Hand-over note after the visit to a maker of ready-made welding cells

They sell compact arc welding cells from a catalogue to small fabrication shops. They want a six-axis jointed robot arm to carry the torch, and expect to take 1,000 a year. Their buyers move cells about with a small crane and have no robot specialist, so the arm should be light and its wear parts easy to reach.

What it must do:
- Carry 5 kg at the tool flange, with the load's centre up to 100 mm ahead of the flange and 50 mm off its axis. A 12 kg wire feeder rides on the forearm above the elbow.
- Reach 1,412 mm from the base axis to the wrist centre.
- Swing at least 140° to each side.
- Turn at 135°/s or more at base and shoulder, 200°/s at the elbow and 300°/s at the wrist.
- Return to a point within ±0.1 mm.
- Weigh no more than 140 kg.

What it must fit:
- The cell's steel bed: four M12 threads on a 260 mm square, and two 10 mm pins 220 mm apart, 12 mm behind the rear threads.
- Torches with an ISO 9409-1-40-4-M6 flange.
- Their control cabinet: 400 V three-phase, 7.3 kVA, with six servo drives and a 24 V brake supply. One power cable and one data cable come to the rear of the arm.

Surroundings: welding spatter, grinding dust, up to 55 °C, IP54. The arm works on two shifts and stands upright. ISO 10218-1 applies. The three main axes need hard stops, and every axis must hold when power fails.

Cost: the arm without cabinet should cost no more than €9,000 to make. They accept bought drives, but want few different ones in their spares cupboard.

The designer's answer:

**Where the weight goes**

The worst case for the shoulder is the arm stretched out. I divide the reach into 180 mm from the base axis to the shoulder, a 600 mm link arm, and a forearm 620 mm long that rises 120 mm: 180 + 600 + √(620² + 120²) = 1,412 mm.

My mass estimates are 18 kg for the link arm, 31 kg for the forearm with its motors and 9.5 kg for the wrist. With feeder and torch, the shoulder holds (18 × 0.3 + 31 × 0.6 + 9.5 × 1.15 + 12 × 0.6 + 5 × 1.435) × 9.81 = 484 N m. The elbow holds (9.5 × 0.55 + 5 × 0.835) × 9.81 = 92 N m. The feeder and the motors lie above the elbow, and tipping the forearm some 40° forward brings them ahead of it. Their share is (12 × 0.29 + 31 × 0.06 + 14.5 × 0.12) × 9.81 = 69 N m, so the elbow's worst is about √(92² + 69²) = 115 N m and the shoulder's about 484 + 23 = 507.

A 5.7 N m motor through a 121:1 reducer at 80% efficiency gives 552 N m, and the reducer is rated at 600. That leaves 9% on estimated masses, so I draw no counterbalance spring yet; it would add mass and another part to service. The elbow gets 3.2 × 81 × 0.8 = 207 N m from a reducer rated at 245. The base axis lifts nothing and works only against inertia: about 62 kg m² for the stretched arm, brought to 2.36 rad/s in 0.3 s, takes 490 N m. The motor's rotor comes on top, but the drive may peak at 1,300. So base and shoulder share one size of motor and of reducer, which suits the cost and the spares cupboard.

Planetary gears would be cheaper, but 3 arcmin of backlash at 1,412 mm is 1.2 mm. I take cycloidal reducers for the three main axes. Their angular-contact bearing pairs also carry the arm, so these joints need no other bearings.

The mass limit decides the link arm. An arm with a cheek on each side of the elbow is stiffer, but a second cheek adds roughly 10 kg to an estimated 127 and leaves almost nothing of the 140. I use one hollow arm on one side, with 9 mm walls. At mid length it bends under about 300 N m; with a section modulus near 80 cm³ that is 3.8 MPa, so stiffness and casting practice set the wall. Iron would weigh 2.7 times as much, so the castings are A356, heat-treated to T6.

**Three drives through one tube**

Three 2.7 kg motors in the wrist would put 8.1 × 9.81 × 0.45 = 36 N m more on the elbow, and their cables would have to twist with it. I put them side by side behind the elbow, where they balance part of the forearm. Three nested shafts run forward: a 32 mm tube, a 22 mm tube and a 12 mm rod. Two are belt-driven; the rod couples straight to the middle motor.

Strain wave gears stand at the very end of each wrist train: 50:1 for A4 and A5, 30:1 for A6. Everything ahead of them carries little torque. A5's peak of 56 N m is 56/51 = 1.1 N m at its belt, because its case turns rather than its flexspline. Play shrinks too. The push-on hexagons have 0.03 mm across flats; at the 16 mm one, whose corners are cut back, that is 0.015/4.15 = 0.0036 rad each way, or 0.008 mm at the flange after division by 51.

At the limit of the brief's load, A5 and A4 each hold 5 × 9.81 × √(0.215² + 0.05²) = 10.8 N m, against 25 and 39 rated. The head's own weight adds a little. A6 holds 5 × 9.81 × 0.05 = 2.5 N m against 9.

In the fork, the thick prong holds two toothed belts on centres of 149.5 and 109.5 mm, and the thin prong holds the A5 reducer. Bought mitre gears turn the corners, each with a shim that sets its backlash. A toothed wheel on an eccentric post tensions each belt, because the cross shafts sit in fixed bores and cannot slide.

**What a thousand a year pays for**

Base, column, link arm and forearm are sand castings: their hollows need sand cores, and dies for pieces this size would not pay back. They carry 3 mm of machining stock and mostly 1.5° of draft or more. The smaller wrist housing, wrist body, head, belt cover and resolver box repay a gravity die; the wrist body and head carry about 2 mm of stock. Drum shells, connector box and elbow cover are laser-cut sheet, with no tools of their own. Shafts and pulleys are steel, turned or cut from ground bar. The halves of the conduit clamps are moulded in PA6-GF30, six alike per arm.

**Stops, cables and spatter**

The base motor stands on its axis, so no cable can rise through the middle. Two sleeved bundles lie in loops round the pedestal instead, behind a steel drum, and roll as the column turns. Cables for the outer four motors run up the outside of the link arm in two 21 mm conduits, where they can be replaced without opening a joint. Nothing electrical enters the wrist. A box on the column holds the board that reads all six resolvers, so one data cable serves the arm.

A steel block under the column carries two buffers that meet a horn on the base just past 156°. I estimate the blow of a full-speed overrun at 36 kN. Screws alone would slip, so the block's flange lies in a slot 16 mm deep and bears on 29 mm of its wall. A slot 8 mm deep would see 36,000/(8 × 29) = 155 MPa, close to the yield of the casting and too little in hand for a stop that guards people; this one sees 36,000/(16 × 29) = 78 MPa. The boss leaves 28 mm of metal beyond each end of the flange, which bends at 36,000 × 8/(29 × 28²/6) = 76 MPa; 12 mm would see over 400. The block's leg bends at 36,000 × 28/(30 × 28²/6) = 257 MPa, too near the yield of C45, so the block is 42CrMo4, quenched and tempered. Before release the stop must have passed a test. A cast bridge carries the horn's load into the pedestal. Shoulder and elbow have buffers on the link arm, and A5 has two pads in the fork.

**Putting it together**

The column takes its two reducers and is screwed to the base from inside the pedestal; then come its motors and the link arm. The forearm is built with shafts, belts and motors and hung on the arm. The wrist is built on the bench and pushed on, its hexagons entering one after another, A4 first. Eight M6 screws in four pockets hold it, so a shop can exchange a whole wrist. The forearm belts are hooked on and their tension measured through two plugged ports, and the fork belts lie under one cover. Capped gauges and notches let each axis be zeroed again.

**Against the brief**

- Payload and feeder: met on holding torque at elbow and wrist, with estimated masses; not shown at the shoulder. It has only 9% in hand, 552 against 507 N m, and a motor gives less at 55 °C, so its load over a weld cycle must be set against the maker's rating at that heat, and that pose is to be tested hot. If it falls short, it needs a stronger motor or the spring. The tilting loads on the reducers' bearings are still to be checked with their makers.
- Reach: met, 1,412 mm.
- Swing: met, 155° each way.
- Speed: met. At 3,000 rpm base and shoulder reach 149°/s and the elbow 222°/s; the slowest wrist axis is set to 343°/s.
- Repeatability: to be tested.
- Mass: met on estimate, 127 kg; to be weighed.
- Bed and tool flange: met on hole patterns. At rest the stretched arm tips the foot with 507 + 133 = 640 N m; over a corner that pulls one bolt with 640/(0.26 × √2) = 1.7 kN. A blow on the base stop twists the foot with 36 × 0.186 = 6.7 kN m; whether bolts and pins hold that is still to be worked out.
- Cabinet: drives and sockets match, but 7.3 kVA isn't yet shown to suffice. The motors total 5.8 kW at their shafts; losses, power factor and how many pull at once have to be reckoned in.
- IP54, spatter, grinding dust, 55 °C and life on two shifts: to be tested. There is no fan; the motors shed heat into the castings.
- Hard stops: present on the three main axes; strength of all three to be tested. All six motors have brakes that close without power; the shoulder's holds 9 × 121 = 1,089 N m against 507, the elbow's 5 × 81 = 405 against 115, and the wrist's at least 2 × 30 = 60 against 10.8.
- ISO 10218-1: open until the risk assessment is done and the two-channel stop circuit proven.
- Cost: not costed; before release, quotes must show whether it keeps to €9,000. Three motor sizes for six axes, sheet covers and sand castings serve it.
- Spares: partly met; three sizes of motor, but five of reducer. Three of the five sit in the wrist, so I ask the buyer whether one complete spare wrist, which ties up more money, may take their place in the cupboard.
- Wear parts: partly met. Conduits lie outside and the fork belts under one cover, but changing a forearm belt means taking off at least the middle motor. I see no cheap way round that with nested shafts, so before release I ask the buyer whether their customers can live with it.

Some weak spots remain. A4 and A6 have only software limits. With the elbow under 25°, only the controller keeps the wrist motors off the resolver box. That can't stay so: the box must move clear, or a buffer must stop the shoulder short of −165°. Turning A4 also turns A5 and A6, which the controller must take out. And the wrist has many shimmed gears, so it needs a careful fitter.

design.py (build123d, millimetres) builds the pieces and their assembly, and ends with product, the parts list, where each made piece names the folder of its shop programs. Its other words: bodies: what moves as one, the first standing still; joins: how the copies of a body hold; joints: a tree, each at 0 in the pose drawn; couples: gears, screws, belts and cables; cables: drawn only; order: each copy with the way it comes from, and how far; show: about six seconds of the product at work; stands: false if it is held, hung or bolted down; mounted: what a wall, door or bench holds; carries: the load of its use; yearly: how many are made in a year; spec: the ratings, loads, sizes and flows of such a product; drives: what moves each axis; tools: tool points with their payload; tolerances: datums, sizes and fits that matter, by piece. Part 1 of 5:

FILE: design.py
"""Six-axis arc welding robot: 5 kg payload, 1412 mm reach, 127 kg.

Each casting is drawn in the frame of its link, with X forward, Y to the motor side and Z up while the link arm is
upright and the forearm level. Shafts, pulleys and bought units are drawn along their own Z.
"""

import math
from bisect import bisect
from functools import cache
from itertools import accumulate
from typing import NamedTuple

from build123d import *


# ---------------------------------------------------------------- kinds of feature
PITCH = {2.5: 0.45, 3: 0.5, 4: 0.7, 5: 0.8, 6: 1, 8: 1.25, 10: 1.5, 12: 1.75, 16: 2}
CLEARANCE = {2.5: 2.9, 3: 3.4, 4: 4.5, 5: 5.5, 6: 6.6, 8: 9, 12: 14}
COUNTERBORE = {3: 6.5, 4: 8.5, 5: 10, 6: 11, 8: 15}
DOWEL_LENGTH, DOWEL_NAMES = {4: 12, 6: 20}, {4: "Small dowel", 6: "Dowel"}  # ISO 2338
WAYS = {"+X": (1, 0, 0), "-X": (-1, 0, 0), "+Y": (0, 1, 0), "-Y": (0, -1, 0), "+Z": (0, 0, 1), "-Z": (0, 0, -1)}


def face(way, x=0, y=0, z=0):
    """A plane through a point that looks along one of the axes."""
    return Plane(origin=(x, y, z), x_dir=(0, 1, 0) if "X" in way else (1, 0, 0), z_dir=WAYS[way])


def polar(r, angle):
    return r * math.cos(math.radians(angle)), r * math.sin(math.radians(angle))


def ring(circle, count, start=None):
    """Evenly spaced places on a pitch circle, half a step off the axes unless a start is given."""
    return [polar(circle / 2, (180 / count if start is None else start) + 360 * k / count) for k in range(count)]


def corners(u, v):
    return [(u, v), (-u, v), (-u, -v), (u, -v)]


def oblong(x0, x1, y0, y1):
    return [(x0, y0), (x1, y0), (x1, y1), (x0, y1)]


class Seat(NamedTuple):
    """A round machined face or bore: it stands on its floor, and may have a lead-in at the given height."""
    floor: Plane
    d: float
    height: float
    lead: float = 0


class Flat(NamedTuple):
    """A milled flat or pocket with round corners, standing on its floor."""
    floor: Plane
    length: float
    width: float
    r: float
    height: float


class Holes(NamedTuple):
    """Like holes that go into a face. Tapped ones are d at the thread; sunk is the depth of a counterbore above the mouth."""
    mouth: Plane
    at: list
    d: float
    depth: float
    tapped: bool = False
    sunk_d: float = 0
    sunk: float = 0
    pitch: float = 0

    @property
    def lead(self):
        return self.pitch or PITCH[self.d]

    @property
    def drill(self):
        return round(self.d - self.lead + 0.001, 1) if self.tapped else self.d

    @property
    def drilled(self):
        return self.depth + 2 * self.lead if self.tapped else self.depth


class Screws(NamedTuple):
    """A set of screws whose heads bear on one plane; grip is what they pass through before their thread."""
    size: int
    length: int
    under: Plane
    at: list
    grip: float
    kind: str = "ISO4762"

    @property
    def name(self):
        return f"{self.kind} M{self.size}x{self.length}"

    def clear(self, sunk=0, beyond=4):
        return Holes(self.under, self.at, CLEARANCE[self.size], self.grip + beyond, False, COUNTERBORE.get(self.size, 0), sunk)

    def tapped(self):
        return Holes(self.under.offset(-self.grip), self.at, self.size, self.length - self.grip + 2 * PITCH[self.size], True)

    def places(self, frame):
        return [frame * self.under.location * Pos(u, v) for u, v in self.at]


class Notch(NamedTuple):
    """The V that a zeroing gauge's pin drops into; it runs along the x of its face."""
    top: Plane
    length: float = 6
    depth: float = 1.5


class Dowel(NamedTuple):
    """A pin that clocks a joint. Its seat looks out of the piece that holds it, and held is how deep it is pressed in there."""
    seat: Plane
    d: int
    held: float

    def hole(self):
        return Holes(self.seat, [(0, 0)], self.d - K6, self.held + 2)

    def place(self, frame):
        return frame * self.seat.offset(-self.held).location


class Bearing(NamedTuple):
    name: str
    bore: float
    outside: float
    width: float
    grams: int = 0


class Shaft(NamedTuple):
    """A shaft along z: its steps (diameter, from, to), key seats (diameter, place), and its driving end."""
    steps: list
    bore: float = 0
    keys: tuple = ()
    key: tuple = ()  # width, length and depth, if not the usual key
    hex_end: tuple = ()  # across flats, from, to
    hex_socket: tuple = ()
    flats: tuple = ()  # each: distance from the axis, from, to
    counterbore: tuple = ()  # diameter, from, to: the seat of a needle bearing
    end_thread: Holes = None
    teeth: int = 0  # for a belt, on its last step


class Pulley(NamedTuple):
    """A belt pulley: teeth from z = 0 up, then its rim, then the steps of its hub (diameter, length)."""
    teeth: int
    width: float
    rim: tuple
    hub: tuple
    bore: float
    key: int
    recess: tuple = ()  # diameter and depth, at the toothed end
    lead: float = 0.3  # the chamfer that leads it into its belt

    @property
    def tip(self):
        return self.teeth * BELT_PITCH / math.tau - PITCH_LINE

    @property
    def length(self):
        return self.width + self.rim[1] + sum(length for _, length in self.hub)


class Sheet(NamedTuple):
    """A sheet metal piece on z = 0. Outlines run anticlockwise, and a third number rounds a corner.
    A flange is the two ends of its edge, its angle, its outline along and out from that edge, and its holes."""
    thickness: float
    outline: list
    holes: list  # x, y, diameter; or x, y, length, width
    radius: float = 0
    flanges: tuple = ()


class Motor(NamedTuple):
    """A servomotor; its flange face is z = 0 and its shaft points to +z."""
    name: str
    square: float
    flat: float
    length: float
    flange: float
    pilot: float
    circle: float
    screw: int
    screw_length: int
    shaft: float
    shaft_length: float
    key: float
    bearing: Bearing
    stator: tuple  # outside, bore, length
    sockets: tuple  # resolver and power socket: across, and from the rear end
    grams: int
    hole: float = 9
    washer: float = 0
    rear_flat: float = 0  # of the brake's and the resolver's covers, where they are squarer than the stator

    def screws(self, mount):
        return Screws(self.screw, self.screw_length, mount.offset(self.flange + self.washer), ring(self.circle, 4), self.flange + self.washer)


def sealed_seat(mount, motor):
    """The recess of a motor's O-ring, and the seat of its pilot under it."""
    _, width, depth = MOTOR_RING
    return Seat(mount.offset(-depth), motor.pilot + 2 * width, depth), Seat(mount.offset(-6), motor.pilot, 6 - depth, 0.3)


class Reducer(NamedTuple):
    """A reducer; the face that seats on its housing is z = 0 and its output looks to +z. Pairs are diameter and height."""
    name: str
    ratio: int
    flange: tuple
    spigot: tuple
    output: tuple
    recess: tuple
    bearing: Bearing
    bearings_at: tuple
    case_screw: tuple  # size, length, pitch circle, count, depth of the heads
    output_screw: tuple  # size, places
    input_bore: float
    grams: int
    pins: tuple  # the dowels of its case and of its output: diameter, radius, angle
    wave_bearing: Bearing = None  # where the wave generator runs in ball bearings of the unit's own
    wave_bearings_at: tuple = ()
    cover: float = 0  # how far the housing of the first of them stands out behind the spigot

    def case_dowel(self, mount):
        d, r, angle = self.pins[0]
        return Dowel(mount.shift_origin(mount.from_local_coords((*polar(r, angle), 0))), d, DOWEL_LENGTH[d] / 2)

    def output_dowel(self, mount):
        d, r, angle = self.pins[1]
        return Dowel(Plane(mount.from_local_coords((*polar(r, angle), self.output[1])), x_dir=mount.x_dir, z_dir=-mount.z_dir), d, DOWEL_LENGTH[d] / 2)

    def case_screws(self, mount):
        size, length, circle, count, sunk = self.case_screw
        return Screws(size, length, mount.offset(self.flange[1] - sunk), ring(circle, count), self.flange[1] - sunk)

    def output_screws(self, mount, grip, length):
        return Screws(self.output_screw[0], length, mount.offset(self.output[1] + grip), self.output_screw[1], grip)


# ---------------------------------------------------------------- axes and pose
SHOULDER_X, SHOULDER_Z = 180, 400
LINK_LENGTH = 600
FOREARM_RISE, FOREARM_LENGTH = 120, 620
FLANGE_X = 115
RANGES = {"A1": (-155, 155), "A2": (-180, 65), "A3": (-15, 158), "A4": (-350, 350), "A5": (-130, 130), "A6": (-350, 350)}
SPEEDS = {"A1": 154, "A2": 154, "A3": 228, "A4": 343, "A5": 384, "A6": 721}
# the controller keeps the links off each other: with A3 under 25 it holds A2 above -165, where the wrist motors near the resolver box.
POSE = {"A1": -65, "A2": -106, "A3": 93, "A4": 0, "A5": 0, "A6": 0}

DRAFT = 1.5
STOCK = 3  # on the machined faces of sand castings
DIE_STOCK = 2  # on those of gravity die castings
LEAD = 0.8
REGISTER = 4  # how deep a reducer's output sits in its link
PRESS, GEAR_PRESS = 0.02, 0.015  # how tight a hub sits on a ground seat, and a hardened gear
SLIP, RUNNING = 0.02, 0.04  # the play of a hub that slides on by hand, and of a shaft in its rollers
K6 = 0.01  # how tight a bearing's ring sits

# ---------------------------------------------------------------- bought units
MAIN_MOTOR = Motor("AC servomotor 130 frame, 1.8 kW, 5.7 N m, 3000 rpm, with 9 N m brake, resolver and PTC thermal protector", 130, 72, 152, 12, 110, 145, 8, 25,
                   22, 45, 6, Bearing("6205", 25, 52, 15), (108, 58, 64), ((0, 18), (0, 80)), 7600)
ELBOW_MOTOR = Motor("AC servomotor 100 frame, 1 kW, 3.2 N m, 3000 rpm, with 5 N m brake, resolver and PTC thermal protector", 100, 62, 200, 12, 95, 115, 8, 25,
                    19, 36, 6, Bearing("6204", 20, 47, 14), (84, 46, 100), ((15, 20), (-15, 48)), 5600, rear_flat=84)
MOTOR_WASHER = (5.3, 10, 1)
WRIST_MOTOR = Motor("AC servomotor 80 frame, 0.4 kW, 1.3 N m, 4500 rpm, with 2 N m brake, resolver and PTC thermal protector", 80, 54, 172, 8, 70, 90, 5, 16,
                    14, 30, 5, Bearing("6002", 15, 32, 9), (66, 36, 76), ((-15, 26), (15, 56)), 2700, 6.6, MOTOR_WASHER[2], 72)
MOTOR_RING = (1.5, 2, 1.15)  # the O-ring on a main motor's pilot: cord, and width and depth of its recess
MAIN_REDUCER = Reducer("two-stage cycloidal reducer, 600 N m, ratio 121", 121, (204, 22), (170, 38), (140, 36), (0, 0),
                       Bearing("angular contact", 124, 156, 14), (-38, 16), (8, 40, 188, 16, 0), (8, ring(108, 18)), 38, 11500, ((6, 94, 0), (6, 40, 180)))
ELBOW_REDUCER = Reducer("two-stage cycloidal reducer, 245 N m, ratio 81", 81, (164, 15), (132, 32), (112, 27), (0, 0),
                        Bearing("angular contact", 96, 120, 12), (-32, 9), (6, 30, 150, 16, 0), (8, ring(78, 12)), 34, 5200, ((6, 75, 0), (6, 26, 0)))
A4_REDUCER = Reducer("hollow-shaft strain wave reducer size 25 with input bearings, ratio 50", 50, (120, 17), (90, 25), (98, 40), (56, 3),
                     Bearing("crossed roller", 78, 100, 12), (5,), (5, 25, 109, 12, 0),
                     (6, [polar(43, a + b) for a in (90, 270) for b in (-20, 0, 20)]), 19, 2000, ((5, 54, 90), (4, 43, 0)),
                     Bearing("6806", 30, 42, 7), (-34, 4.5), 10)
A5_REDUCER = Reducer("flat strain wave reducer size 20 with input bearing, ratio 50", 50, (90, 22), (66, 8), (64, 25), (30, 3),
                     Bearing("crossed roller", 57, 69, 13), (9,), (4, 25, 79, 12, 5), (5, ring(46, 8)), 8, 800, ((4, 39.5, 0), (6, 23, 0)),
                     Bearing("6801", 12, 21, 5), (10,))
A6_REDUCER = Reducer("strain wave reducer size 17, ratio 30", 30, (87, 18), (56, 24), (52, 26), (16, 3),
                     Bearing("crossed roller", 46, 67, 11), (13,), (4, 20, 77, 12, 6), (5, [polar(18, a) for a in (0, 180, 270)]), 8, 650,
                     ((4, 38.5, 90), (4, 17, 67.5)))
OIL_PORT_R, OIL_PORT_D, PORT_RING = 40, 5, (7, 2, 1.5)  # the drain in a main reducer's output; bore and cord of its O-ring, and the depth of its recess
TUBE_BEARING = Bearing("deep groove ball bearing 6906-2RS 30x47x9", 30, 47, 9, 45)
NEST_BEARING = Bearing("BEARING 6804", 20, 32, 7)
STUB_BEARING = Bearing("BEARING 6003", 17, 35, 10)
TIP_BEARING = Bearing("BEARING 698", 8 - 0.008, 19, 6)  # its bore at the low limit, tight on the ground bar
GEAR_BEARING = Bearing("double row angular contact ball bearing 3202-2RS 15x35x15.9", 15, 35, 15.9, 66)
TRUNNION_BEARING = Bearing("deep groove ball bearing 6808-2RS 40x52x7", 40, 52, 7, 33)
SLIM_NEEDLES = Bearing("sealed drawn cup needle bearing HK0812-2RS 8x12x12", 8, 12, 12, 3)
WAVE_NEEDLES = Bearing("sealed drawn cup needle bearing HK1816-2RS 18x24x16", 18, 24, 16, 17)
CIRCLIPS = {35: (37, 1.5, 1.6), 47: (49.5, 1.75, 1.85)}  # DIN 472 by bore: groove diameter, thickness, groove width
SOCKET_D, SOCKET_H, PLUG_D, PLUG_H, PLUG_NECK, PLUG_END = 23, 9, 26, 26, 26, 80  # M23 x 1
BUFFER_D, BUFFER_H, BUFFER_STUD = 22, 18, 8
PAD_D, PAD_H, PAD_SQUEEZE = 16, 10, 0.5  # the buffers of A5, and how much smaller their holes are
GAUGE_THREAD, PLUG_THREAD, FINE_PITCH, FITTING_DEPTH = 8, 10, 1, 8
OIL_WAY = (6, 36)  # diameter and depth of the drilling from a plug to its oil room
CABLE_BUSH = (15, 0.6, 0.4)  # length, how much larger than its hole it is, and how much smaller than its cables its bores are
KEY, KEY_LENGTH, KEY_DEPTH = 3, 8, 1.8  # DIN 6885 A
BIG_KEY, BIG_KEY_LENGTH, BIG_KEY_DEPTH = 5, 12, 3


def port_recess(output):
    """The recess of the O-ring round a main reducer's drain, in the link whose face looks at the output."""
    bore, cord, depth = PORT_RING
    return Seat(output.shift_origin(output.from_local_coords((OIL_PORT_R, 0, 0))).offset(-depth), bore + 2 * cord, depth)


# ---------------------------------------------------------------- base
FOOT, FOOT_T, FOOT_R = 324, 20, 40
PAD_Z = FOOT_T - 2
ANCHOR_AT = corners(130, 130)
A1_MOUNT = face("-Z", z=238)
A1_OUTPUT_Z = A1_MOUNT.origin.Z - MAIN_REDUCER.output[1]
HUB_WALL = 20
PEDESTAL = [(112, FOOT_T - 2), (103, FOOT_T + 9), (82, A1_OUTPUT_Z + REGISTER + STOCK)]  # radius and height
PEDESTAL_ROOM = [(90, -STOCK), (87, FOOT_T + 9), (69, 170), (62, A1_OUTPUT_Z - HUB_WALL - 2), (30, A1_OUTPUT_Z - HUB_WALL - 2)]
BUTTRESS_X, BUTTRESS_Y, BUTTRESS_Z = (-205, -161), 75, 160
HORN, HORN_Z = [(-201, -53), (-165, -37.5), (-165, 37.5), (-201, 53)], 196  # the fixed stop of A1
# A bridge, above the cable windows and below the loops' upper runs, carries a blow on the horn into the pedestal
BRIDGE, BRIDGE_Z, BRIDGE_R = [(-170, 35), (-40, 62)], (126, 154), 6  # place and half width; underside and top; edges and fillets
HEEL, HEEL_R = [(-178, -70), (-155, -100), (-155, 100), (-178, 70)], 6  # the foot runs out under the buttress
MOTOR_WINDOW, DATA_WINDOW = (Holes(face("-X", BUTTRESS_X[0] - 1, 0, z), [(0, 0)], d, 48) for z, d in ((53, 50), (104, 28)))
DRUM_R, DRUM_T, DRUM_Z = 162, 1.5, (FOOT_T + 1.5, 200)
DRUM_LAP, DRUM_END, POST_ANGLE = 3, 164, 150
DRUM_SCREW_Z, DRUM_HOLE = (33, 162), 6
EARTH_WASHER, LUG_T, LUG_BARREL = (5.3, 10, 0.8), 0.8, (10, 6, 9)  # the barrel's distance from the screw, diameter and length
POST_SIZE, POST_NOSE = (25, 12, 156), 18  # flat bar, and how far its face stands from its screw
POSTS = [(DRUM_R - 2 * DRUM_T, 0), (DRUM_R - 2 * DRUM_T, POST_ANGLE), (DRUM_R - DRUM_T, -POST_ANGLE)]  # radius that each bears on, angle
POST_AT = [polar(math.sqrt(r ** 2 - (POST_SIZE[1] / 2) ** 2) - POST_NOSE, a) for r, a in POSTS]
POST_SCREWS = Screws(6, 25, face("-Z", z=7), [(x, -y) for x, y in POST_AT], PAD_Z - 7)
DRUM_GRIPS = (2 * DRUM_T, DRUM_T + EARTH_WASHER[2], DRUM_T + EARTH_WASHER[2])  # serrated washers under the rear screws bite through the coat and earth each shell
DRUM_SCREWS = [Screws(5, 10, Plane((*polar(r + grip, a), 0), x_dir=(0, 0, 1), z_dir=(*polar(1, a), 0)), [(z, 0) for z in DRUM_SCREW_Z], grip, "ISO7380")
               for (r, a), grip in zip(POSTS, DRUM_GRIPS)]
A1_OUTPUT_SCREWS = MAIN_REDUCER.output_screws(A1_MOUNT, HUB_WALL, 35)
BASE_SOLE = Flat(face("-Z", -20), 390, 344, 10, STOCK + 1)
BASE_TOP = Seat(face("+Z", z=A1_OUTPUT_Z + REGISTER), 176, STOCK + 1)
BASE_REGISTER = Seat(face("+Z", z=A1_OUTPUT_Z), MAIN_REDUCER.output[0], REGISTER, LEAD)
BASE_SHOULDERS = [Flat(face("+Z", -183, s * 75, BUTTRESS_Z), 70, 38, 8, STOCK + 1) for s in (1, -1)]
ANCHOR_HOLES = Holes(face("+Z", z=PAD_Z), ANCHOR_AT, CLEARANCE[12], FOOT_T + 4, False, 30, 3)
POST_PADS = [Flat(Plane((*polar(r - POST_SIZE[0] / 2, a), PAD_Z), x_dir=(*polar(1, a), 0), z_dir=(0, 0, 1)), POST_SIZE[0] + 13, POST_SIZE[1] + 0.3, 5.5, 3)
             for r, a in POSTS]  # slots, which keep the posts from turning
HORN_FACE = Flat(face("+Z", sum(BUTTRESS_X) / 2, 0, HORN_Z), 56, 124, 9, STOCK + 1)
DRAIN_SEAT = face("+X", 81, 0, 191)
BASE_PORT_RECESS = port_recess(BASE_REGISTER.floor)
DRAIN_WAYS = [Holes(BASE_PORT_RECESS.floor, [(0, 0)], OIL_PORT_D, BASE_PORT_RECESS.floor.origin.Z - DRAIN_SEAT.origin.Z),
              Holes(DRAIN_SEAT, [(0, 0)], OIL_PORT_D, DRAIN_SEAT.origin.X - OIL_PORT_R)]
FOOT_PINS = Holes(face("+Z", z=FOOT_T), [(-142, 110), (-142, -110)], 10, FOOT_T + 5)
EARTH_Z = 10

BOX_T, BOX_BEND, BOX_Y = 2, 2, 80  # connector box: sheet, inside radius, half width
BOX_SLOPE, BOX_FOOT, BOX_TOP_Z = 62, (-290, 22), BUTTRESS_Z + BOX_T
BOX_FACE_LENGTH = (BOX_TOP_Z - BOX_FOOT[1]) / math.sin(math.radians(BOX_SLOPE))
BOX_FACE = Plane((BOX_FOOT[0], 0, BOX_FOOT[1]), x_dir=(0, -1, 0), z_dir=(-polar(1, BOX_SLOPE)[1], 0, polar(1, BOX_SLOPE)[0]))
BOX_ENDS = {"top": -155, "bottom": -208, "side": -145}
BOX_NOTCH = (-203, 56)
BOX_SCREWS = Screws(5, 12, face("+Z", z=BOX_TOP_Z + EARTH_WASHER[2]), [(x, y) for x in (-191, -175) for y in (-65, 65)], BOX_T + EARTH_WASHER[2], "ISO7380")
STANDOFF_AT, STANDOFF = (-186, 60), (8, 10, 8)  # the box's sides are screwed to two hexagon standoffs: across flats, length, stud
STANDOFF_SEATS = [face(way, STANDOFF_AT[0], s * (BOX_Y - BOX_T - STANDOFF[1]), STANDOFF_AT[1]) for way, s in (("-Y", -1), ("+Y", 1))]
STANDOFF_HOLES = [Holes(seat, [(0, 0)], 5, STANDOFF[2] + 2, True, 14, 8) for seat in STANDOFF_SEATS]
BOX_SIDE_SCREWS = [Screws(5, 8, seat.offset(STANDOFF[1] + BOX_T), [(0, 0)], BOX_T, "ISO7380") for seat in STANDOFF_SEATS]
MOTOR_SOCKET_AT, MOTOR_SOCKET_CUT, MOTOR_SOCKET_HOLES = (0, 60), (82, 35), (103, 32)  # size 16 B bulkhead housing
DATA_SOCKET_AT, DATA_SOCKET_CUT, DATA_SOCKET_HOLES = (0, 118), 20, 19.8  # M23 flange socket
DATA_FLANGE, DATA_NUT = (26, 3), (5, 2)
SOCKET_FLANGE, SOCKET_NUT = 4, (7, 3.2)
SOCKET_BACK = 20  # each socket's contacts are potted in its own back shell, so the box is a hood with nothing bare and live in it
SOCKET_SCREWS = Screws(4, 10, BOX_FACE.offset(SOCKET_FLANGE), [(u, MOTOR_SOCKET_AT[1] + v) for u, v in corners(MOTOR_SOCKET_HOLES[0] / 2, MOTOR_SOCKET_HOLES[1] / 2)], SOCKET_FLANGE + BOX_T)
DATA_SCREWS = Screws(2.5, 8, BOX_FACE.offset(DATA_FLANGE[1]), [(u, DATA_SOCKET_AT[1] + v) for u, v in corners(DATA_SOCKET_HOLES / 2, DATA_SOCKET_HOLES / 2)], DATA_FLANGE[1] + BOX_T)

# ---------------------------------------------------------------- column
DISC_Z = 222
DISC = [(166, DISC_Z - STOCK), (167, 240), (165, 256), (156, 267), (132, 276), (100, 282)]  # radius and height
TURRET = [(258, -132, 132, -130, 130, 2.1), (280, -124, 122, -117, 117, 2.2), (305, -116, 114, -106, 106, 2.4), (330, -105, 112, -92, 92, 3),
          (348, -88, 112, -87, 87, 3.4), (368, -62, 116, -85, 85, 3.8), (392, -20, 120, -84, 84, 4), (418, 22, 126, -78, 78, 3.6),
          (448, 62, 132, -56, 56, 3), (476, 104, 140, -28, 28, 2.5)]  # height, rear, front, near side, far side, fullness
NECK = [(250, 40, 164, -92, 80, 2.6), (270, 40, 156, -74, 60, 2.8), (284, 40, 160, -56, 42, 3.2), (298, 40, 186, -49, 34, 3.6), (320, 40, 225, -48, 33, 4)]
BARREL_R, BARREL_Y = 109, (-52, 36)
MAIN_MOTOR_GAP = 82  # from a main reducer's seat to its motor's flange
A2_MOUNT = face("-Y", SHOULDER_X, BARREL_Y[0], SHOULDER_Z)
A1_MOTOR_MOUNT = face("+Z", z=A1_MOUNT.origin.Z + MAIN_MOTOR_GAP)
A2_MOTOR_MOUNT = face("+Y", SHOULDER_X, BARREL_Y[0] + MAIN_MOTOR_GAP, SHOULDER_Z)
MOTOR_PLATE = 24
MOTOR_WELL, MOTOR_WELL_R = 142, 31
FRONT_BOSS = [(100, DISC_Z - STOCK), (198, DISC_Z - STOCK), (198, 260), (186, 276), (100, 270)]
FRONT_BOSS_Y = (-70, 70)  # 28 of metal beyond each end of the stop's slot
A2_STOP = [(80, DISC_Z - STOCK), (179, DISC_Z - STOCK), (180, 238), (169, 263), (80, 268)]
A2_STOP_Y = -116
A2_LEDGE = oblong(24, 66, 262, 329)
SCOOP, SCOOP_Y = [(-2, 336), (22, 344), (40, 384), (2, 372)], -81
HOOD = [(-140, 236), (-90, 236), (-90, 284), (-140, 284)]
HOOD_Y = 92
SHELF_Z = 243
SHELF = oblong(-190, -124, DISC_Z - 2, SHELF_Z + STOCK)
SHELF_Y = (-34, 96)
SIDE_PAD = [(-26, DISC_Z - STOCK), (46, DISC_Z - STOCK), (46, 264), (-26, 264)]
SIDE_PAD_Y = -167
LIFTING_EYE = (-76, 309, 21, 106)  # one on each side: place, radius, face
GALLERY, GALLERY_REAR = [(112, DISC_Z - STOCK), (148, DISC_Z - STOCK), (146, 250), (136, 260), (114, 264)], -132  # cable room under the disc
NECK_POCKET, NECK_POCKET_Z = oblong(101, 131, -24, 20), (252, 314)  # cores out the foot of the barrel
RISER_AT, RISER_D = -119, 28  # cable way up to the main motors
OUTLET_AT, OUTLET_D = (-112, 240), 26  # cable way out to the conduit
A1_CASE_SCREWS = MAIN_REDUCER.case_screws(A1_MOUNT)
A2_CASE_SCREWS = MAIN_REDUCER.case_screws(A2_MOUNT)
A1_MOTOR_SCREWS = MAIN_MOTOR.screws(A1_MOTOR_MOUNT)
A2_MOTOR_SCREWS = MAIN_MOTOR.screws(A2_MOTOR_MOUNT)
COLUMN_SOLE = Seat(face("-Z", z=DISC_Z), 440, STOCK + 1)
A1_FLANGE_SEAT = Seat(A1_MOUNT, MAIN_REDUCER.flange[0] + 4, A1_MOUNT.origin.Z - DISC_Z)
A1_SPIGOT_SEAT = Seat(A1_MOUNT.offset(-MAIN_REDUCER.spigot[1] - 2), MAIN_REDUCER.spigot[0], MAIN_REDUCER.spigot[1] + 2, 1.5)
A1_MOTOR_FACE = Flat(A1_MOTOR_MOUNT, MAIN_MOTOR.square + 4, MAIN_MOTOR.square + 4, 25.5, STOCK + 1)
A1_MOTOR_RECESS, A1_MOTOR_SEAT = sealed_seat(A1_MOTOR_MOUNT, MAIN_MOTOR)
A2_FACE = Seat(A2_MOUNT, 2 * BARREL_R - 1, STOCK + 1)
A2_SPIGOT_SEAT = Seat(A2_MOUNT.offset(-MAIN_REDUCER.spigot[1] - 2), MAIN_REDUCER.spigot[0], MAIN_REDUCER.spigot[1] + 2, 1.5)
A2_MOTOR_FACE = Seat(A2_MOTOR_MOUNT, 172, 12)
A2_MOTOR_RECESS, A2_MOTOR_SEAT = sealed_seat(A2_MOTOR_MOUNT, MAIN_MOTOR)
SIDE_FACE = Flat(face("-Y", 10, SIDE_PAD_Y, 242), 100, 70, 9, STOCK + 1)
# Three M16 hoist rings lift the folded robot: one in each eye, and one on top of the barrel
EYE_FACES = [Seat(face(way, LIFTING_EYE[0], s * LIFTING_EYE[3], LIFTING_EYE[1]), 2 * LIFTING_EYE[2] + 2, STOCK + 1) for way, s in (("-Y", -1), ("+Y", 1))]
EYE_THREADS = [Holes(seat.floor.offset(-4), [(0, 0)], 16, 27, True, 26, 4) for seat in EYE_FACES]
BARREL_THREAD = Holes(face("+Z", SHOULDER_X, 17, SHOULDER_Z + BARREL_R - 3), [(0, 0)], 16, 30, True, 36, 4)

COLLAR_R, COLLAR_T, COLLAR_BEND, COLLAR_HOLE, COLLAR_H = 165, 1.5, 4, 296, 20
COLLAR_SCREWS = Screws(4, 8, face("-Z", z=DISC_Z - COLLAR_T), ring(308, 6), COLLAR_T, "ISO7380")
STOP_X, STOP_Y, STOP_H = (168, 198), 14, 47
STOP_FLANGE, STOP_SUNK = (84, 24), 16
STOP_TOP_Z = DISC_Z + STOP_SUNK
STOP_BUFFER_AT = (186, 186)
STOP_SCREWS = Screws(12, 45, face("-Z", z=STOP_TOP_Z - STOP_FLANGE[1]), [(181, 28), (181, -28)], STOP_FLANGE[1])
STOP_SLOT = Flat(face("-Z", sum(STOP_X) / 2, 0, STOP_TOP_Z), STOP_X[1] - STOP_X[0] + 16, STOP_FLANGE[0] + 0.1, 7.5, STOP_SUNK)

RDC_SIZE, RDC_AT, RDC_WALL, RDC_FLOOR, RDC_LID = (60, 140, 38), (-172, 30), 4, 4, 2  # the resolver box
GASKET_T, GASKET_SQUEEZED = 3, 2  # closed-cell EPDM sponge, which follows the cast rim and the thin lid
RDC_FRAME = Pos(*RDC_AT, SHELF_Z)
RDC_POST_AT, RDC_POST = corners(24, 64), 5.5  # the lid's screws, and the metal round them
RDC_STUD_AT, RDC_STUD_D, BOARD_Z = corners(18, 50), 8, 11
RDC_ENTRY_Z, RDC_ENTRY_D = 24, 20
BOARD_SIZE, BOARD_T, BOARD_HOLE = (48, 112), 1.6, 3.2
SHELF_FACE = Flat(face("+Z", RDC_AT[0] - 10, RDC_AT[1], SHELF_Z), RDC_SIZE[0] + 22, RDC_SIZE[1] + 4, 8, 45)
RDC_SCREWS = Screws(5, 12, face("+Z", z=RDC_FLOOR), [(0, 40), (0, -40)], RDC_FLOOR, "ISO7380")
RDC_SHELF_HOLES = RDC_SCREWS._replace(under=face("+Z", *RDC_AT, SHELF_Z + RDC_FLOOR)).tapped()
BOARD_SCREWS = Screws(3, 6, face("+Z", z=BOARD_Z + BOARD_T), RDC_STUD_AT, BOARD_T, "ISO7380")
LID_SCREWS = Screws(4, 10, face("+Z", z=RDC_SIZE[2] + GASKET_SQUEEZED + RDC_LID), RDC_POST_AT, GASKET_SQUEEZED + RDC_LID, "ISO7380")

CONDUIT_D, CONDUIT_PITCH = 21, 23  # one conduit for the motor cables, one for the resolver cables
BRACKET_T, BRACKET_BEND, BRACKET_X, BRACKET_END, BRACKET_EYE = 3, 3, -52, 4, (16, 30)
GLAND_AT, GLAND_PITCH, GLAND_THREAD, GLAND_LENGTH = (-202, 271), 28, 20, 10
BRACKET_WASHER = (6.4, 11, 0.8)  # serrated, to earth the bracket and its glands
BRACKET_SCREWS = Screws(6, 16, face("-Y", -8, SIDE_PAD_Y - BRACKET_T - BRACKET_WASHER[2]), [(0, 231), (0, 252)], BRACKET_T + BRACKET_WASHER[2])

# ---------------------------------------------------------------- link arm (origin on A2)
LINK_PARTING = -156
LINK_WIDEST = [(0, 84), (110, 75), (210, 67), (340, 61), (470, 62), (LINK_LENGTH, 69)]  # height and half width at the parting
LINK_NARROWEST = [(0, 66), (110, 53), (210, 45), (340, 41), (470, 47), (LINK_LENGTH, 63)]  # and at the ridges
LINK_RIDGE_Y = -245
LINK_OUTER = [(-95, -161), (0, -168), (110, -196), (210, -220), (335, -236), (450, -231), (560, -217), (680, -205)]  # height, Y
LINK_INNER = [(-95, -106), (40, -110), (155, -126), (255, -136), (350, -144), (450, -151), (540, -153), (680, -153)]
LINK_WALL, LINK_EDGE = 9, 6
LINK_HOLLOW = (98, 528)
TROUGH = [(15, 44, 8), (70, 54, 15), (130, 48, 16), (210, 38, 15), (335, 31, 15), (450, 36, 14), (520, 41, 10), (580, 34, 5)]  # height, half width, depth
LINK_HUB_R = 81
A2_LINK_MOUNT = face("-Y", 0, BARREL_Y[0])
A2_OUTPUT_Y = BARREL_Y[0] - MAIN_REDUCER.output[1]
A2_OUTPUT_SCREWS = MAIN_REDUCER.output_screws(A2_LINK_MOUNT, HUB_WALL, 35)
SHOULDER_RECESS, SHOULDER_BOSS = 134, (72, 6)
ELBOW_Y = -133
A3_OUTPUT_Y = ELBOW_Y - ELBOW_REDUCER.output[1]
A3_OUTPUT_SCREWS = ELBOW_REDUCER.output_screws(face("-Y", 0, ELBOW_Y, LINK_LENGTH), HUB_WALL, 35)
ELBOW_RECESS, ELBOW_COVER_D, ELBOW_COVER_T, ELBOW_COVER_Y = 96, 114, 2, -204
ELBOW_COVER_SCREWS = Screws(4, 8, face("-Y", 0, ELBOW_COVER_Y - ELBOW_COVER_T, LINK_LENGTH), ring(105, 4, 15), ELBOW_COVER_T, "ISO7380")
CORE_HOLE_Z, CORE_HOLE_D = (215, 400), 46
CLAMP_SIZE, CLAMP_SPAN, CLAMP_WALL, CLAMP_BITE = (70, 22, 25), 56, 2.5, 0.6
CLAMP_Z, CLAMP_Y = (269, 332), -214
LINK_CLAMP_SCREWS = Screws(6, 60, face("-Y", 0, CLAMP_Y - 2 * CLAMP_SIZE[2]), [(s * CLAMP_SPAN / 2, z) for z in CLAMP_Z for s in (1, -1)], 2 * CLAMP_SIZE[2])
BUFFER_LUGS = [((-49, 49), -104, 135), ((-19, 26), -119, 494)]  # seats in X, and the buffers' Y and Z; A2 and A3
LUG_HALF = 13
LUG_STOCK = [(STOCK - 1, 0), (0, STOCK + 1)]  # on the top of each lug and under it
LINK_FACES = [Seat(face("+Y", 0, A2_OUTPUT_Y + REGISTER), 2 * LINK_HUB_R + 8, STOCK + 1), Seat(face("+Y", 0, A3_OUTPUT_Y + REGISTER, LINK_LENGTH), 172, STOCK + 1)]
LINK_REGISTERS = [Seat(face("+Y", 0, A2_OUTPUT_Y), MAIN_REDUCER.output[0], REGISTER, LEAD),
                  Seat(face("+Y", 0, A3_OUTPUT_Y, LINK_LENGTH), ELBOW_REDUCER.output[0], REGISTER, LEAD)]
LUG_FACES = [Flat(face("+Y", x + s * 10, y - LUG_HALF, z), 20, 2 * LUG_HALF + 20, 8, 2 * LUG_HALF + 2) for xs, y, z in BUFFER_LUGS for x, s in zip(xs, (-1, 1))]
BUFFER_SEATS = [face(way, x, y, z) for xs, y, z in BUFFER_LUGS for x, way in zip(xs, ("-X", "+X"))]
LUG_TOP = Flat(face("+Y", 0, BUFFER_LUGS[0][1] + BUFFER_D / 2, BUFFER_LUGS[0][2]), 124, 46, 8, STOCK + 1)
LUG_FOOT = Flat(face("+Y", 4, BUFFER_LUGS[1][1] - LUG_HALF, BUFFER_LUGS[1][2] - LUG_HALF - 11), 76, 20, 8, 2 * LUG_HALF + 2)
LINK_PORT_RECESS = port_recess(LINK_REGISTERS[0].floor)  # here the O-ring closes the drain
ELBOW_COVER_SEAT = Seat(face("-Y", 0, ELBOW_COVER_Y, LINK_LENGTH), ELBOW_COVER_D + 1, 22)
CLAMP_PADS = [Flat(face("-Y", 0, CLAMP_Y, z), CLAMP_SIZE[0] + 1, CLAMP_SIZE[1] + 1, 8, 26) for z in CLAMP_Z]
HOSE_HOLES = Holes(face("-Y", 0, -231, sum(CLAMP_Z) / 2), [(36, 0), (-36, 0)], 5, 10, True, 7, 8)  # for the clamp of a welding hose
LINK_TOOLING_HOLES = Holes(face("-Y", 0, LINK_RIDGE_Y), [(x, z) for x in (-12, 12) for z in CORE_HOLE_Z], CLEARANCE[6], 60)  # under the conduits
LINK_PLUG_SEAT = face("-Y", 0, A2_OUTPUT_Y - HUB_WALL - SHOULDER_BOSS[1])

# ---------------------------------------------------------------- forearm (origin on A3)
WRIST_JOINT_X = 350
FOREARM = [(-96, 139, 52, 6), (-60, 137, 52, 6), (-25, 127, 51, 5), (20, 106, 50, 4), (70, 83, 49, 3.2), (120, 63, 48, 2.6), (165, 52, 48, 2.2),
           (205, 51, 50, 2), (260, 57, 57, 2), (315, 63, 63, 2), (WRIST_JOINT_X + 6, 66, 66, 2)]  # place, half width, half height, fullness
FOREARM_ROOM = [(-80, 127, 42, 5), (-60, 127, 42, 5), (-25, 117, 42, 4.6), (20, 96, 41, 3.8), (70, 73, 40, 3), (120, 54, 39, 2.5), (165, 43, 39, 2.2),
                (205, 42, 41, 2), (255, 46, 46, 2), (290, 39, 39, 2), (WRIST_JOINT_X + 12, 38, 38, 2)]
MOTOR_PITCH = 92.5
WRIST_MOTOR_AT = {"A4": (-70, MOTOR_PITCH), "A5": (-90, -MOTOR_PITCH), "A6": (-100, 0)}
WRIST_MOTOR_MOUNTS = {axis: face("-X", x, y, FOREARM_RISE) for axis, (x, y) in WRIST_MOTOR_AT.items()}
WRIST_MOTOR_SCREWS = [WRIST_MOTOR.screws(mount) for mount in WRIST_MOTOR_MOUNTS.values()]
REAR_WALL, MOTOR_BOSS = 14, 44
BULKHEAD_X, BULKHEAD_Y, BULKHEAD_HOLE = (-32, -12), 32, 40
TUBE_BEARING_X = -27
ELBOW_R, ELBOW_BACK, ELBOW_MOTOR_GAP = 88, -82, 67
A3_MOUNT = face("-Y", 0, ELBOW_Y)
A3_MOTOR_MOUNT = face("+Y", 0, ELBOW_Y + ELBOW_MOTOR_GAP)
A3_CASE_SCREWS = ELBOW_REDUCER.case_screws(A3_MOUNT)
A3_MOTOR_SCREWS = ELBOW_MOTOR.screws(A3_MOTOR_MOUNT)
HOLDER_X, HOLDER_Y, HOLDER_Z = 146, -117, 45
CHEEK = [(-86, 70), (-66, 46), (0, 30), (84, 8), (HOLDER_X + STOCK, 8), (HOLDER_X + STOCK, 86), (60, 104), (-10, 117), (-86, 117)]
CHEEK_Y, CHEEK_R = (-130, -102), 8
CHEEK_LUGS = [[(-105, 66), (-66, 54), (-66, 78), (-105, 78)], [(98, 6), (130, -5.5), (138, 16), (98, 16)]]  # what the A3 buffers strike
A3_OVERRUN = 1.5  # past each end of the range


def strike_face(k, side):
    """The face of a cheek lug: it lies square to its buffer when they meet."""
    xs, y, z = BUFFER_LUGS[1]
    turn = Rot(0, 90 - RANGES["A3"][k] - side * A3_OVERRUN, 0)
    return Flat(Plane(turn * Plane((xs[k] + side * (BUFFER_H - 6), CHEEK_Y[1] - 2, z - LINK_LENGTH), x_dir=(0, 0, 1), z_dir=(0, -1, 0)).location), 38, 12, 5.5, CHEEK_Y[1] - CHEEK_Y[0])


STRIKE_FACES = [strike_face(0, -1), strike_face(1, 1)]
ROOF = [(-80, 72), (-40, 60), (40, 60), (118, 70), (118, 88), (56, 101), (-10, 113), (-80, 113)]
ROOF_Y = (-112, -36)
FEEDER_Z = 190
FEEDER_PADS = [[(-92, -25), (-62, -23), (-16, 0), (-62, 23), (-92, 25)], [(54, -28), (86, -28), (86, 28), (54, 28)]]
FEEDER_FACES = [Flat(face("+Z", -55, 0, FEEDER_Z), 100, 70, 10, STOCK + 1), Flat(face("+Z", 70, 0, FEEDER_Z), 52, 76, 10, STOCK + 1)]
FEEDER_HOLES = Holes(face("+Z", z=FEEDER_Z), [(-76, 11), (-76, -11), (70, 14), (70, -14)], 8, 14, True)
HOLDER_SCREWS = Screws(6, 60, face("+X", HOLDER_X + 2 * CLAMP_SIZE[2], HOLDER_Y, HOLDER_Z), [(0, CLAMP_SPAN / 2), (0, -CLAMP_SPAN / 2)], 2 * CLAMP_SIZE[2])
JOINT_FLANGE, JOINT_POCKET, JOINT_POCKET_R, JOINT_SPIGOT = 14, (38, 38), 47.5, (84, 4)
JOINT_AT = [polar(54, a + b) for a in (45, 135, 225, 315) for b in (-10, 10)]
JOINT_SCREWS = Screws(6, 25, face("-X", WRIST_JOINT_X - JOINT_FLANGE, 0, FOREARM_RISE), JOINT_AT, JOINT_FLANGE)
JOINT_HOLES = Holes(face("+X", WRIST_JOINT_X, 0, FOREARM_RISE), JOINT_AT, CLEARANCE[6], JOINT_FLANGE + 2)
JOINT_POCKETS = [Flat(Plane((WRIST_JOINT_X - JOINT_FLANGE - JOINT_POCKET[0] / 2, y, FOREARM_RISE + z), x_dir=(1, 0, 0), z_dir=(0, y, z)), *JOINT_POCKET, 4, 19)
                 for y, z in ring(2 * JOINT_POCKET_R, 4)]
JOINT_FACE = Seat(JOINT_HOLES.mouth, 140, STOCK + 2)
JOINT_DOWEL = Dowel(face("+X", WRIST_JOINT_X, 0, FOREARM_RISE - 54), 6, 10)
JOINT_REGISTER = Seat(JOINT_HOLES.mouth.offset(-JOINT_SPIGOT[1] - 1), JOINT_SPIGOT[0], JOINT_SPIGOT[1] + 1, LEAD)
HOLDER_FACE = Flat(face("+X", HOLDER_X, HOLDER_Y - 5, HOLDER_Z + 2), 50, 104, 9, STOCK + 1)
WRIST_MOTOR_FACES = [Flat(mount.shift_origin(mount.origin + (0, y / 9, 10.5 * (y < 0))), WRIST_MOTOR.square + 4 + (20 if y else 10), 124 - 21 * (y < 0), 9, STOCK + 2)
                     for mount, (_, y) in zip(WRIST_MOTOR_MOUNTS.values(), WRIST_MOTOR_AT.values())]  # the near one ends above the cheek's lug
# Through these each belt is hooked over its motor's pulley, and its tension is measured
BELT_PORTS = Holes(face("+Z", z=FOREARM_RISE + 50), [(-44, 52), (-63, -52)], 24, 9, True, 32, 4, 1.5)
BELT_TRAVEL = 1  # the A4 and A5 motors slide in their seats and under their washers to tension the belts
WRIST_MOTOR_SEATS = [Seat(mount.offset(-5), WRIST_MOTOR.pilot + 2 * BELT_TRAVEL * (axis != "A6"), 5, LEAD) for axis, mount in WRIST_MOTOR_MOUNTS.items()]
TUBE_SEAT = Seat(face("-X", TUBE_BEARING_X + TUBE_BEARING.width, 0, FOREARM_RISE), TUBE_BEARING.outside - K6, TUBE_BEARING_X + TUBE_BEARING.width - BULKHEAD_X[0], LEAD)
TUBE_GROOVE = Seat(face("-X", TUBE_BEARING_X, 0, FOREARM_RISE), CIRCLIPS[47][0], CIRCLIPS[47][2])
A3_FACE = Seat(A3_MOUNT, 2 * ELBOW_R + 6, STOCK + 3)
A3_SPIGOT_SEAT = Seat(A3_MOUNT.offset(-ELBOW_REDUCER.spigot[1] - 2), ELBOW_REDUCER.spigot[0], ELBOW_REDUCER.spigot[1] + 2, 1.5)
A3_MOTOR_FACE = Flat(A3_MOTOR_MOUNT, ELBOW_MOTOR.square + 6, ELBOW_MOTOR.square + 6, 14, STOCK + 3)
A3_MOTOR_RECESS, A3_MOTOR_SEAT = sealed_seat(A3_MOTOR_MOUNT, ELBOW_MOTOR)

# ---------------------------------------------------------------- belts and forearm shafts
BELT_PITCH, BELT_WIDTH, BELT_BACK, PITCH_LINE, GROOVE_W, GROOVE_DEPTH, TOOTH_TIP_R = 5, 9, 1.7, 0.57, 3, 2.2, 0.5  # HTD 5M
ARM_TEETH, ARM_FACE, ARM_RIM = 28, 12, (50, 2)
FORK_TEETH, FORK_FACE, FORK_RIM = 20, 11, (35, 1.5)
PULLEY_FROM_MOTOR = 20  # from a wrist motor's flange to the teeth of its pulley
MOTOR_PULLEY_HUB = (28, 12)
A4_PULLEY_X = WRIST_MOTOR_AT["A4"][0] + PULLEY_FROM_MOTOR
A5_PULLEY_X = WRIST_MOTOR_AT["A5"][0] + PULLEY_FROM_MOTOR
NEST_BEARING_X = A4_PULLEY_X + 4
A4_TUBE, A5_TUBE, A6_ROD = (32, 24), (22, 13), 12
A4_TUBE_X, A5_TUBE_X, A6_ROD_X = (-38, 351), (-55, 326), (-69, 305)
# They enter one after the other, A4 first; the wrist has no brake, so turning its axes by hand brings each into step.
A4_HEX, A5_HEX, A6_HEX = (24.5, 22), (16, 18), (7, 13)  # across flats, engaged length
HEX_PLAY, HEX_LEAD, HEX_MOUTH, HEX_CONE = 0.03, 1.5, 0.6, 30  # an end's cone is so long, and a socket's opens so far beyond its corners
COUPLING_D, COUPLING_X, COUPLING_STEP = 25, (-94, -56), -69

# ---------------------------------------------------------------- wrist (origin where A4, A5 and A6 meet)
HOUSING_X = WRIST_JOINT_X - FOREARM_LENGTH
A4_MOUNT = face("+X", -220)
HOUSING_LENGTH, HOUSING_D = A4_MOUNT.origin.X - HOUSING_X, (131, 122)
SHAFT_SEAL, HOUSING_WALL = (30, 47, 7), 14
A4_CASE_SCREWS = A4_REDUCER.case_screws(A4_MOUNT)
ROOT_X, ROOT_R, ROOT_FLANGE = A4_MOUNT.origin.X + A4_REDUCER.output[1], 61, 14
A4_OUTPUT_SCREWS = A4_REDUCER.output_screws(A4_MOUNT, ROOT_FLANGE, 25)
FORK = [(-168, -60, 60, 60, 2), (-150, -62, 62, 58, 2.2), (-125, -63, 64, 48, 2.8), (-95, -62, 67, 38, 3.6), (-60, -58, 70, 35.5, 4), (-30, -55, 71, 35.5, 4.4),
        (0, -55, 71, 35.5, 4.4)]  # place, near side, far side, half height, fullness
EYE_R, FAR_EYE_R, PRONG_H, PRONG_REAR, PRONG_REAR_H, PRONG_WAIST = 47, 43, 37, -176, 47, -92
NEAR_INNER, NEAR_FACE, FAR_INNER, FAR_FACE = -32.5, -67, 55, 70
CROTCH = [(0, -74), (14, -75), (22, -83), (50, -107)]  # height and place
PAD_SEATS = [Holes(Plane((-86, 0, s * 25.5), x_dir=(0, 1, 0), z_dir=(1, 0, s)), [(0, 0)], PAD_D - PAD_SQUEEZE, PAD_H / 2) for s in (1, -1)]  # the nose meets their buffers at 131 degrees
NOSE_RELIEF, NOSE_RELIEF_Z = oblong(-87, -33, -48, -5), (28, 44)  # a bevel on both inner edges of the thick prong lets the nose run into the buffers
SCREW_CHANNEL = (23, 35)  # half width and floor
A5_CROSS_X, A6_CROSS_X = -149.5, -109.5
MITRE_MODULE, MITRE_TEETH, MITRE_FACE, MITRE_FRONT, MITRE_BACK, MITRE_HUB, BACKLASH = 1.5, 20, 6, 11.7, 22.5, 22, 0.03  # heights from the apex
GEAR_BORE, GEAR_FLAT = 12, 5.4  # the flat that drives a gear, from the shaft's axis
SHAFT_COLLAR, PULLEY_SEAT, SLIM_SHAFT, SHAFT_BORE = 19, 10, 8, 8.6
SHIM_T, SHIMS = 1, {"Gear shim": (15, 21), "Stub shim": (17, 24), "Tip shim": (8, 14)}  # DIN 988; the one behind each gear is picked to set its backlash
GEAR_BEARING_AT = MITRE_BACK + SHIM_T
POCKET_FLOOR = GEAR_BEARING_AT + GEAR_BEARING.width
A6_TEETH_AT, A5_TEETH_AT = 44, 57  # the two belt planes, from the middle of the wrist
GEAR_PASSAGE = 33.5
KEEPER_T, KEEPER_R, KEEPER_HOLE, KEEPER_FRONT = 1.5, 20, 31, -83
KEEPER_SCREWS = Screws(3, 6, face("-Y", 0, -POCKET_FLOOR - KEEPER_T), [(A6_CROSS_X + u, v) for u, v in corners(20, 15)], KEEPER_T, "ISO7380")
STUB_BEARING_X, TIP_BEARING_X = ROOT_X - A4_REDUCER.recess[1], A6_CROSS_X + GEAR_BEARING_AT
GEAR_ROOM = [(-166, -20), (-92, -20), (-92, 48), (-166, 44)]
GEAR_ROOM_H, GEAR_ROOM_CHAMFER, BELT_ROOM_H = 24, 9, 25
# A toothed wheel on an eccentric post lifts the upper run of each fork belt; turning the post gives 0.7 of slack or 1.3 of take-up
FORK_BELT_SPARE, ECCENTRIC = 1, 4  # how much longer a belt is than its two pulleys need
POST_FOOT, POST_SPANNER = 18, (4, 6)  # the hole for a pin spanner: diameter and depth
POST_NECK = (9, A5_TEETH_AT - POCKET_FLOOR - 1.5)  # the A5 post stands in the A6 belt's loop on a neck round its screw: diameter and length
TENSIONER = Bearing("toothed idler HTD 5M, 20 teeth, 11 wide, with sealed ball bearing, bore 15", 15, FORK_TEETH * BELT_PITCH / math.pi - 2 * PITCH_LINE, FORK_FACE, 36)
FORK_BELTS = {"A5": (A5_CROSS_X, -38, A5_TEETH_AT), "A6": (A6_CROSS_X, -66, A6_TEETH_AT)}  # places of the cross shaft and the tensioner, and the belt's plane
TENSIONER_AT = {axis: (x, round(math.sqrt(2 * FORK_BELT_SPARE * x * (cross - x) / -cross), 1)) for axis, (cross, x, _) in FORK_BELTS.items()}
TENSIONER_SCREWS = {axis: Screws(4, length, face("-Y", x + ECCENTRIC, 6 - length - POCKET_FLOOR, z), [(0, 0)], length - 6) for (axis, (x, z)), length in zip(TENSIONER_AT.items(), (35, 25))}

BELT_WINDOW = Flat(face("-Z", -68, -52, 1 - BELT_ROOM_H), 20, 10, 4.5, 16)  # for the tension meter, closed by a rubber plug
HOSE_THREAD = Holes(face("-Z", -138, -49, -41), [(0, 0)], 5, 8, True, 7, 8)  # for a hose clip
COVER_SCREWS = Screws(4, 10, face("-Y", 0, NEAR_FACE - 3), [(39, 0), (4, 38), (4, -38), (-84, 31), (-84, -31), (-154, 34), (-154, -34)], 3)
COVER_RISE = [(0, 0), (3, 0.3), (6.5, 3), (9, 8), (10, 14)]  # height and how far the outline has drawn in
COVER_ROOM, COVER_RING, COVER_PLATE = 6.5, (-35, 20, 16), (-96, 64, 26)
A5_MOUNT = face("+Y", 0, 30)
A5_CASE_SCREWS = A5_REDUCER.case_screws(A5_MOUNT)
A5_OUTPUT_SCREWS = A5_REDUCER.output_screws(A5_MOUNT, 17, 25)  # they pass through the cap, whose stem has centred the reducer by then
CAP_D, CAP_H = 72, 7
ROOT_FACE = Seat(face("-X", ROOT_X), 2 * ROOT_R + 8, 8)
STUB_SEAT = Seat(face("-X", STUB_BEARING_X + STUB_BEARING.width), STUB_BEARING.outside - K6, STUB_BEARING.width, 0.5)
STUB_PASSAGE = Seat(face("-X", GEAR_ROOM[0][0] + 4), GEAR_PASSAGE, 12)
TIP_SEAT = Seat(face("-X", TIP_BEARING_X + TIP_BEARING.width), TIP_BEARING.outside - K6, TIP_BEARING.width)
TIP_RELIEF = Seat(TIP_SEAT.floor.offset(-1), 15, 1)
TIP_HUB_ROOM = Seat(face("-X", TIP_BEARING_X), MITRE_HUB + 5, 10)
COVER_FACE = Flat(face("-Y", -64, NEAR_FACE), 250, 116, 10, DIE_STOCK + 3)
BELT_POCKETS = [Flat(face("-Y", (x0 + x1) / 2, -POCKET_FLOOR, z), x1 - x0, 2 * half, 20.5, -NEAR_FACE - POCKET_FLOOR)
                for x0, x1, z, half in ((A5_CROSS_X - 21, BELT_ROOM_H, 0, BELT_ROOM_H), (-87, -10, 8, 21))]  # the second is the tensioners' room
EYE_POCKET = Seat(face("-Y", 0, -POCKET_FLOOR), TRUNNION_BEARING.outside + 4, -NEAR_FACE - POCKET_FLOOR)
TRUNNION_SEAT = Seat(face("-Y", 0, NEAR_INNER + 2), TRUNNION_BEARING.outside - K6, POCKET_FLOOR + NEAR_INNER + 2, 0.5)
CROSS_SEATS = [Seat(face("-Y", x, -GEAR_BEARING_AT), GEAR_BEARING.outside - K6, GEAR_BEARING.width, 0.5) for x in (A5_CROSS_X, A6_CROSS_X)]
CROSS_PASSAGES = [Seat(face("-Y", x, -9.3), GEAR_PASSAGE, 16) for x in (A5_CROSS_X, A6_CROSS_X)]
FAR_INNER_FACE = Flat(face("+Z", 5, FAR_INNER - 10.5, -EYE_R - 2), 130, 20, 9.5, 2 * EYE_R + 4)
A5_OUTPUT_SEAT = Seat(face("-Y", 0, FAR_INNER), A5_REDUCER.output[0] + 2, 1)
CAP_FACE = Seat(face("+Y", 0, FAR_FACE), 2 * FAR_EYE_R, DIE_STOCK + 3)
CAP_SEAT = Seat(face("+Y", 0, FAR_INNER - 4), A5_REDUCER.recess[0], FAR_FACE - FAR_INNER + 4, 0.5)
A5_OUTPUT_HOLES = Holes(CAP_FACE.floor, A5_OUTPUT_SCREWS.at, CLEARANCE[5], FAR_FACE - FAR_INNER + 2)
CHANNELS = [Flat(face(way, ROOT_X + ROOT_FLANGE + 42, 0, s * SCREW_CHANNEL[1]), 84, 2 * SCREW_CHANNEL[0], 3.2, 27.5) for way, s in (("+Z", 1), ("-Z", -1))]
ROOT_HOLES = Holes(face("-X", ROOT_X), A4_OUTPUT_SCREWS.at, CLEARANCE[6], ROOT_FLANGE + 2)

HEAD_R, HEAD_NEAR = 45, -31
NOSE = [(29, 0), (31, 34), (33.5, 48), (37.5, 60), (42.3, 70), (43.5, 80)]  # radius and place
A6_MOUNT = face("+X", 78)
A6_CASE_SCREWS = A6_REDUCER.case_screws(A6_MOUNT)
# The A6 gauge stands in a holder under the two case screws on the far side
HOLDER_SIZE, HOLDER_OUT, HOLDER_EAR, HOLDER_MIDDLE, HOLDER_GAUGE_Z = (14, 30, 16), 43, 9, 12, 10
GAUGE_HOLDER_MOUNT = A6_MOUNT.offset(A6_REDUCER.flange[1])
GAUGE_HOLDER_SCREWS = Screws(4, 35, GAUGE_HOLDER_MOUNT.offset(HOLDER_EAR), A6_CASE_SCREWS.at[::len(A6_CASE_SCREWS.at) - 1], A6_REDUCER.flange[1] + HOLDER_EAR)
A6_PLAIN_SCREWS = A6_CASE_SCREWS._replace(at=A6_CASE_SCREWS.at[1:-1])
HEAD_EAR, HEAD_EAR_H = oblong(-60, -34, 18, 36 + DIE_STOCK), 8  # it bears the A5 notch
HEAD_EAR_FACE = Seat(face("+Y", -54, HEAD_EAR[2][1] - DIE_STOCK), 26, DIE_STOCK + 1)
HEAD_CORE, HEAD_ROOM = 28, (42, -13, 14)
TRUNNION_AT, TRUNNION_COLLAR, TRUNNION_PRESS = (17, 42), (44, -HEAD_NEAR, 33), 0.04
HEAD_NEAR_FACE = Seat(face("-Y", 0, HEAD_NEAR), 2 * EYE_R + 28, 12)
HEAD_TRUNNION_SEAT = Seat(face("-Y", 0, -TRUNNION_AT[0] + 1), TRUNNION_BEARING.bore, -HEAD_NEAR - TRUNNION_AT[0] + 1, 0.5)
HEAD_NEAR_PASSAGE = Seat(face("-Y", 0, -9), GEAR_PASSAGE, 8)
HEAD_FAR_FACE = Seat(A5_MOUNT, A5_REDUCER.flange[0] + 6, 9)
HEAD_FAR_SEAT = Seat(A5_MOUNT.offset(-A5_REDUCER.spigot[1] - 1), A5_REDUCER.spigot[0], A5_REDUCER.spigot[1] + 1, LEAD)
HEAD_FRONT_FACE = Seat(A6_MOUNT, 96, DIE_STOCK + 3)
HEAD_FRONT_SEAT = Seat(A6_MOUNT.offset(-A6_REDUCER.spigot[1] - 1), A6_REDUCER.spigot[0], A6_REDUCER.spigot[1] + 1, LEAD)
HEAD_BEARING_SEAT = Seat(face("+X", GEAR_BEARING_AT), GEAR_BEARING.outside - K6, HEAD_FRONT_SEAT.floor.origin.X - GEAR_BEARING_AT, 0.5)
HEAD_FRONT_PASSAGE = Seat(face("+X", 9), GEAR_PASSAGE, 16)
HEAD_GROOVE = Seat(face("+X", POCKET_FLOOR), CIRCLIPS[35][0], CIRCLIPS[35][2])
WAVE_FLAT, WAVE_LENGTH = 3.2, 16  # the flat that drives a wave generator, from the shaft's axis
A5_WAVE_FLOOR, A5_WAVE_HUB = 11, 16.5  # the tilt shaft is drawn against the floor of the A5 wave generator's bore
WAVE_WASHER = (4.3, 12, 1)  # DIN 9021; it draws the A6 wave generator against its shaft's shoulder
TILT_SCREW = Screws(3, 12, A5_MOUNT.offset(A5_WAVE_HUB), [(0, 0)], A5_WAVE_HUB - A5_WAVE_FLOOR)

# Tool flange to ISO 9409-1-40-4-M6
TOOL_D, TOOL_CIRCLE, TOOL_THREAD, TOOL_PIN, TOOL_CENTRE = 50, 40, 6, 6, (25, 6)
TOOL_X = A6_MOUNT.origin.X + A6_REDUCER.output[1]
TOOL_T = FLANGE_X - TOOL_X
TOOL_SCREWS = A6_REDUCER.output_screws(A6_MOUNT, 5, 12)

# ---------------------------------------------------------------- shafts and pulleys
GEAR_SEAT, GEAR_DRIVE = (GEAR_BORE + GEAR_PRESS, MITRE_FRONT, MITRE_BACK + 0.2), (GEAR_FLAT, MITRE_FRONT, MITRE_BACK + 0.1)  # wrist shafts count from their gear's apex
GEAR_END = [GEAR_SEAT, (GEAR_BEARING.bore + K6, GEAR_SEAT[2], POCKET_FLOOR)]
FORK_PULLEY = Pulley(FORK_TEETH, FORK_FACE, FORK_RIM, (), PULLEY_SEAT, KEY)
TILT_PULLEY = FORK_PULLEY._replace(bore=SLIM_SHAFT - PRESS)
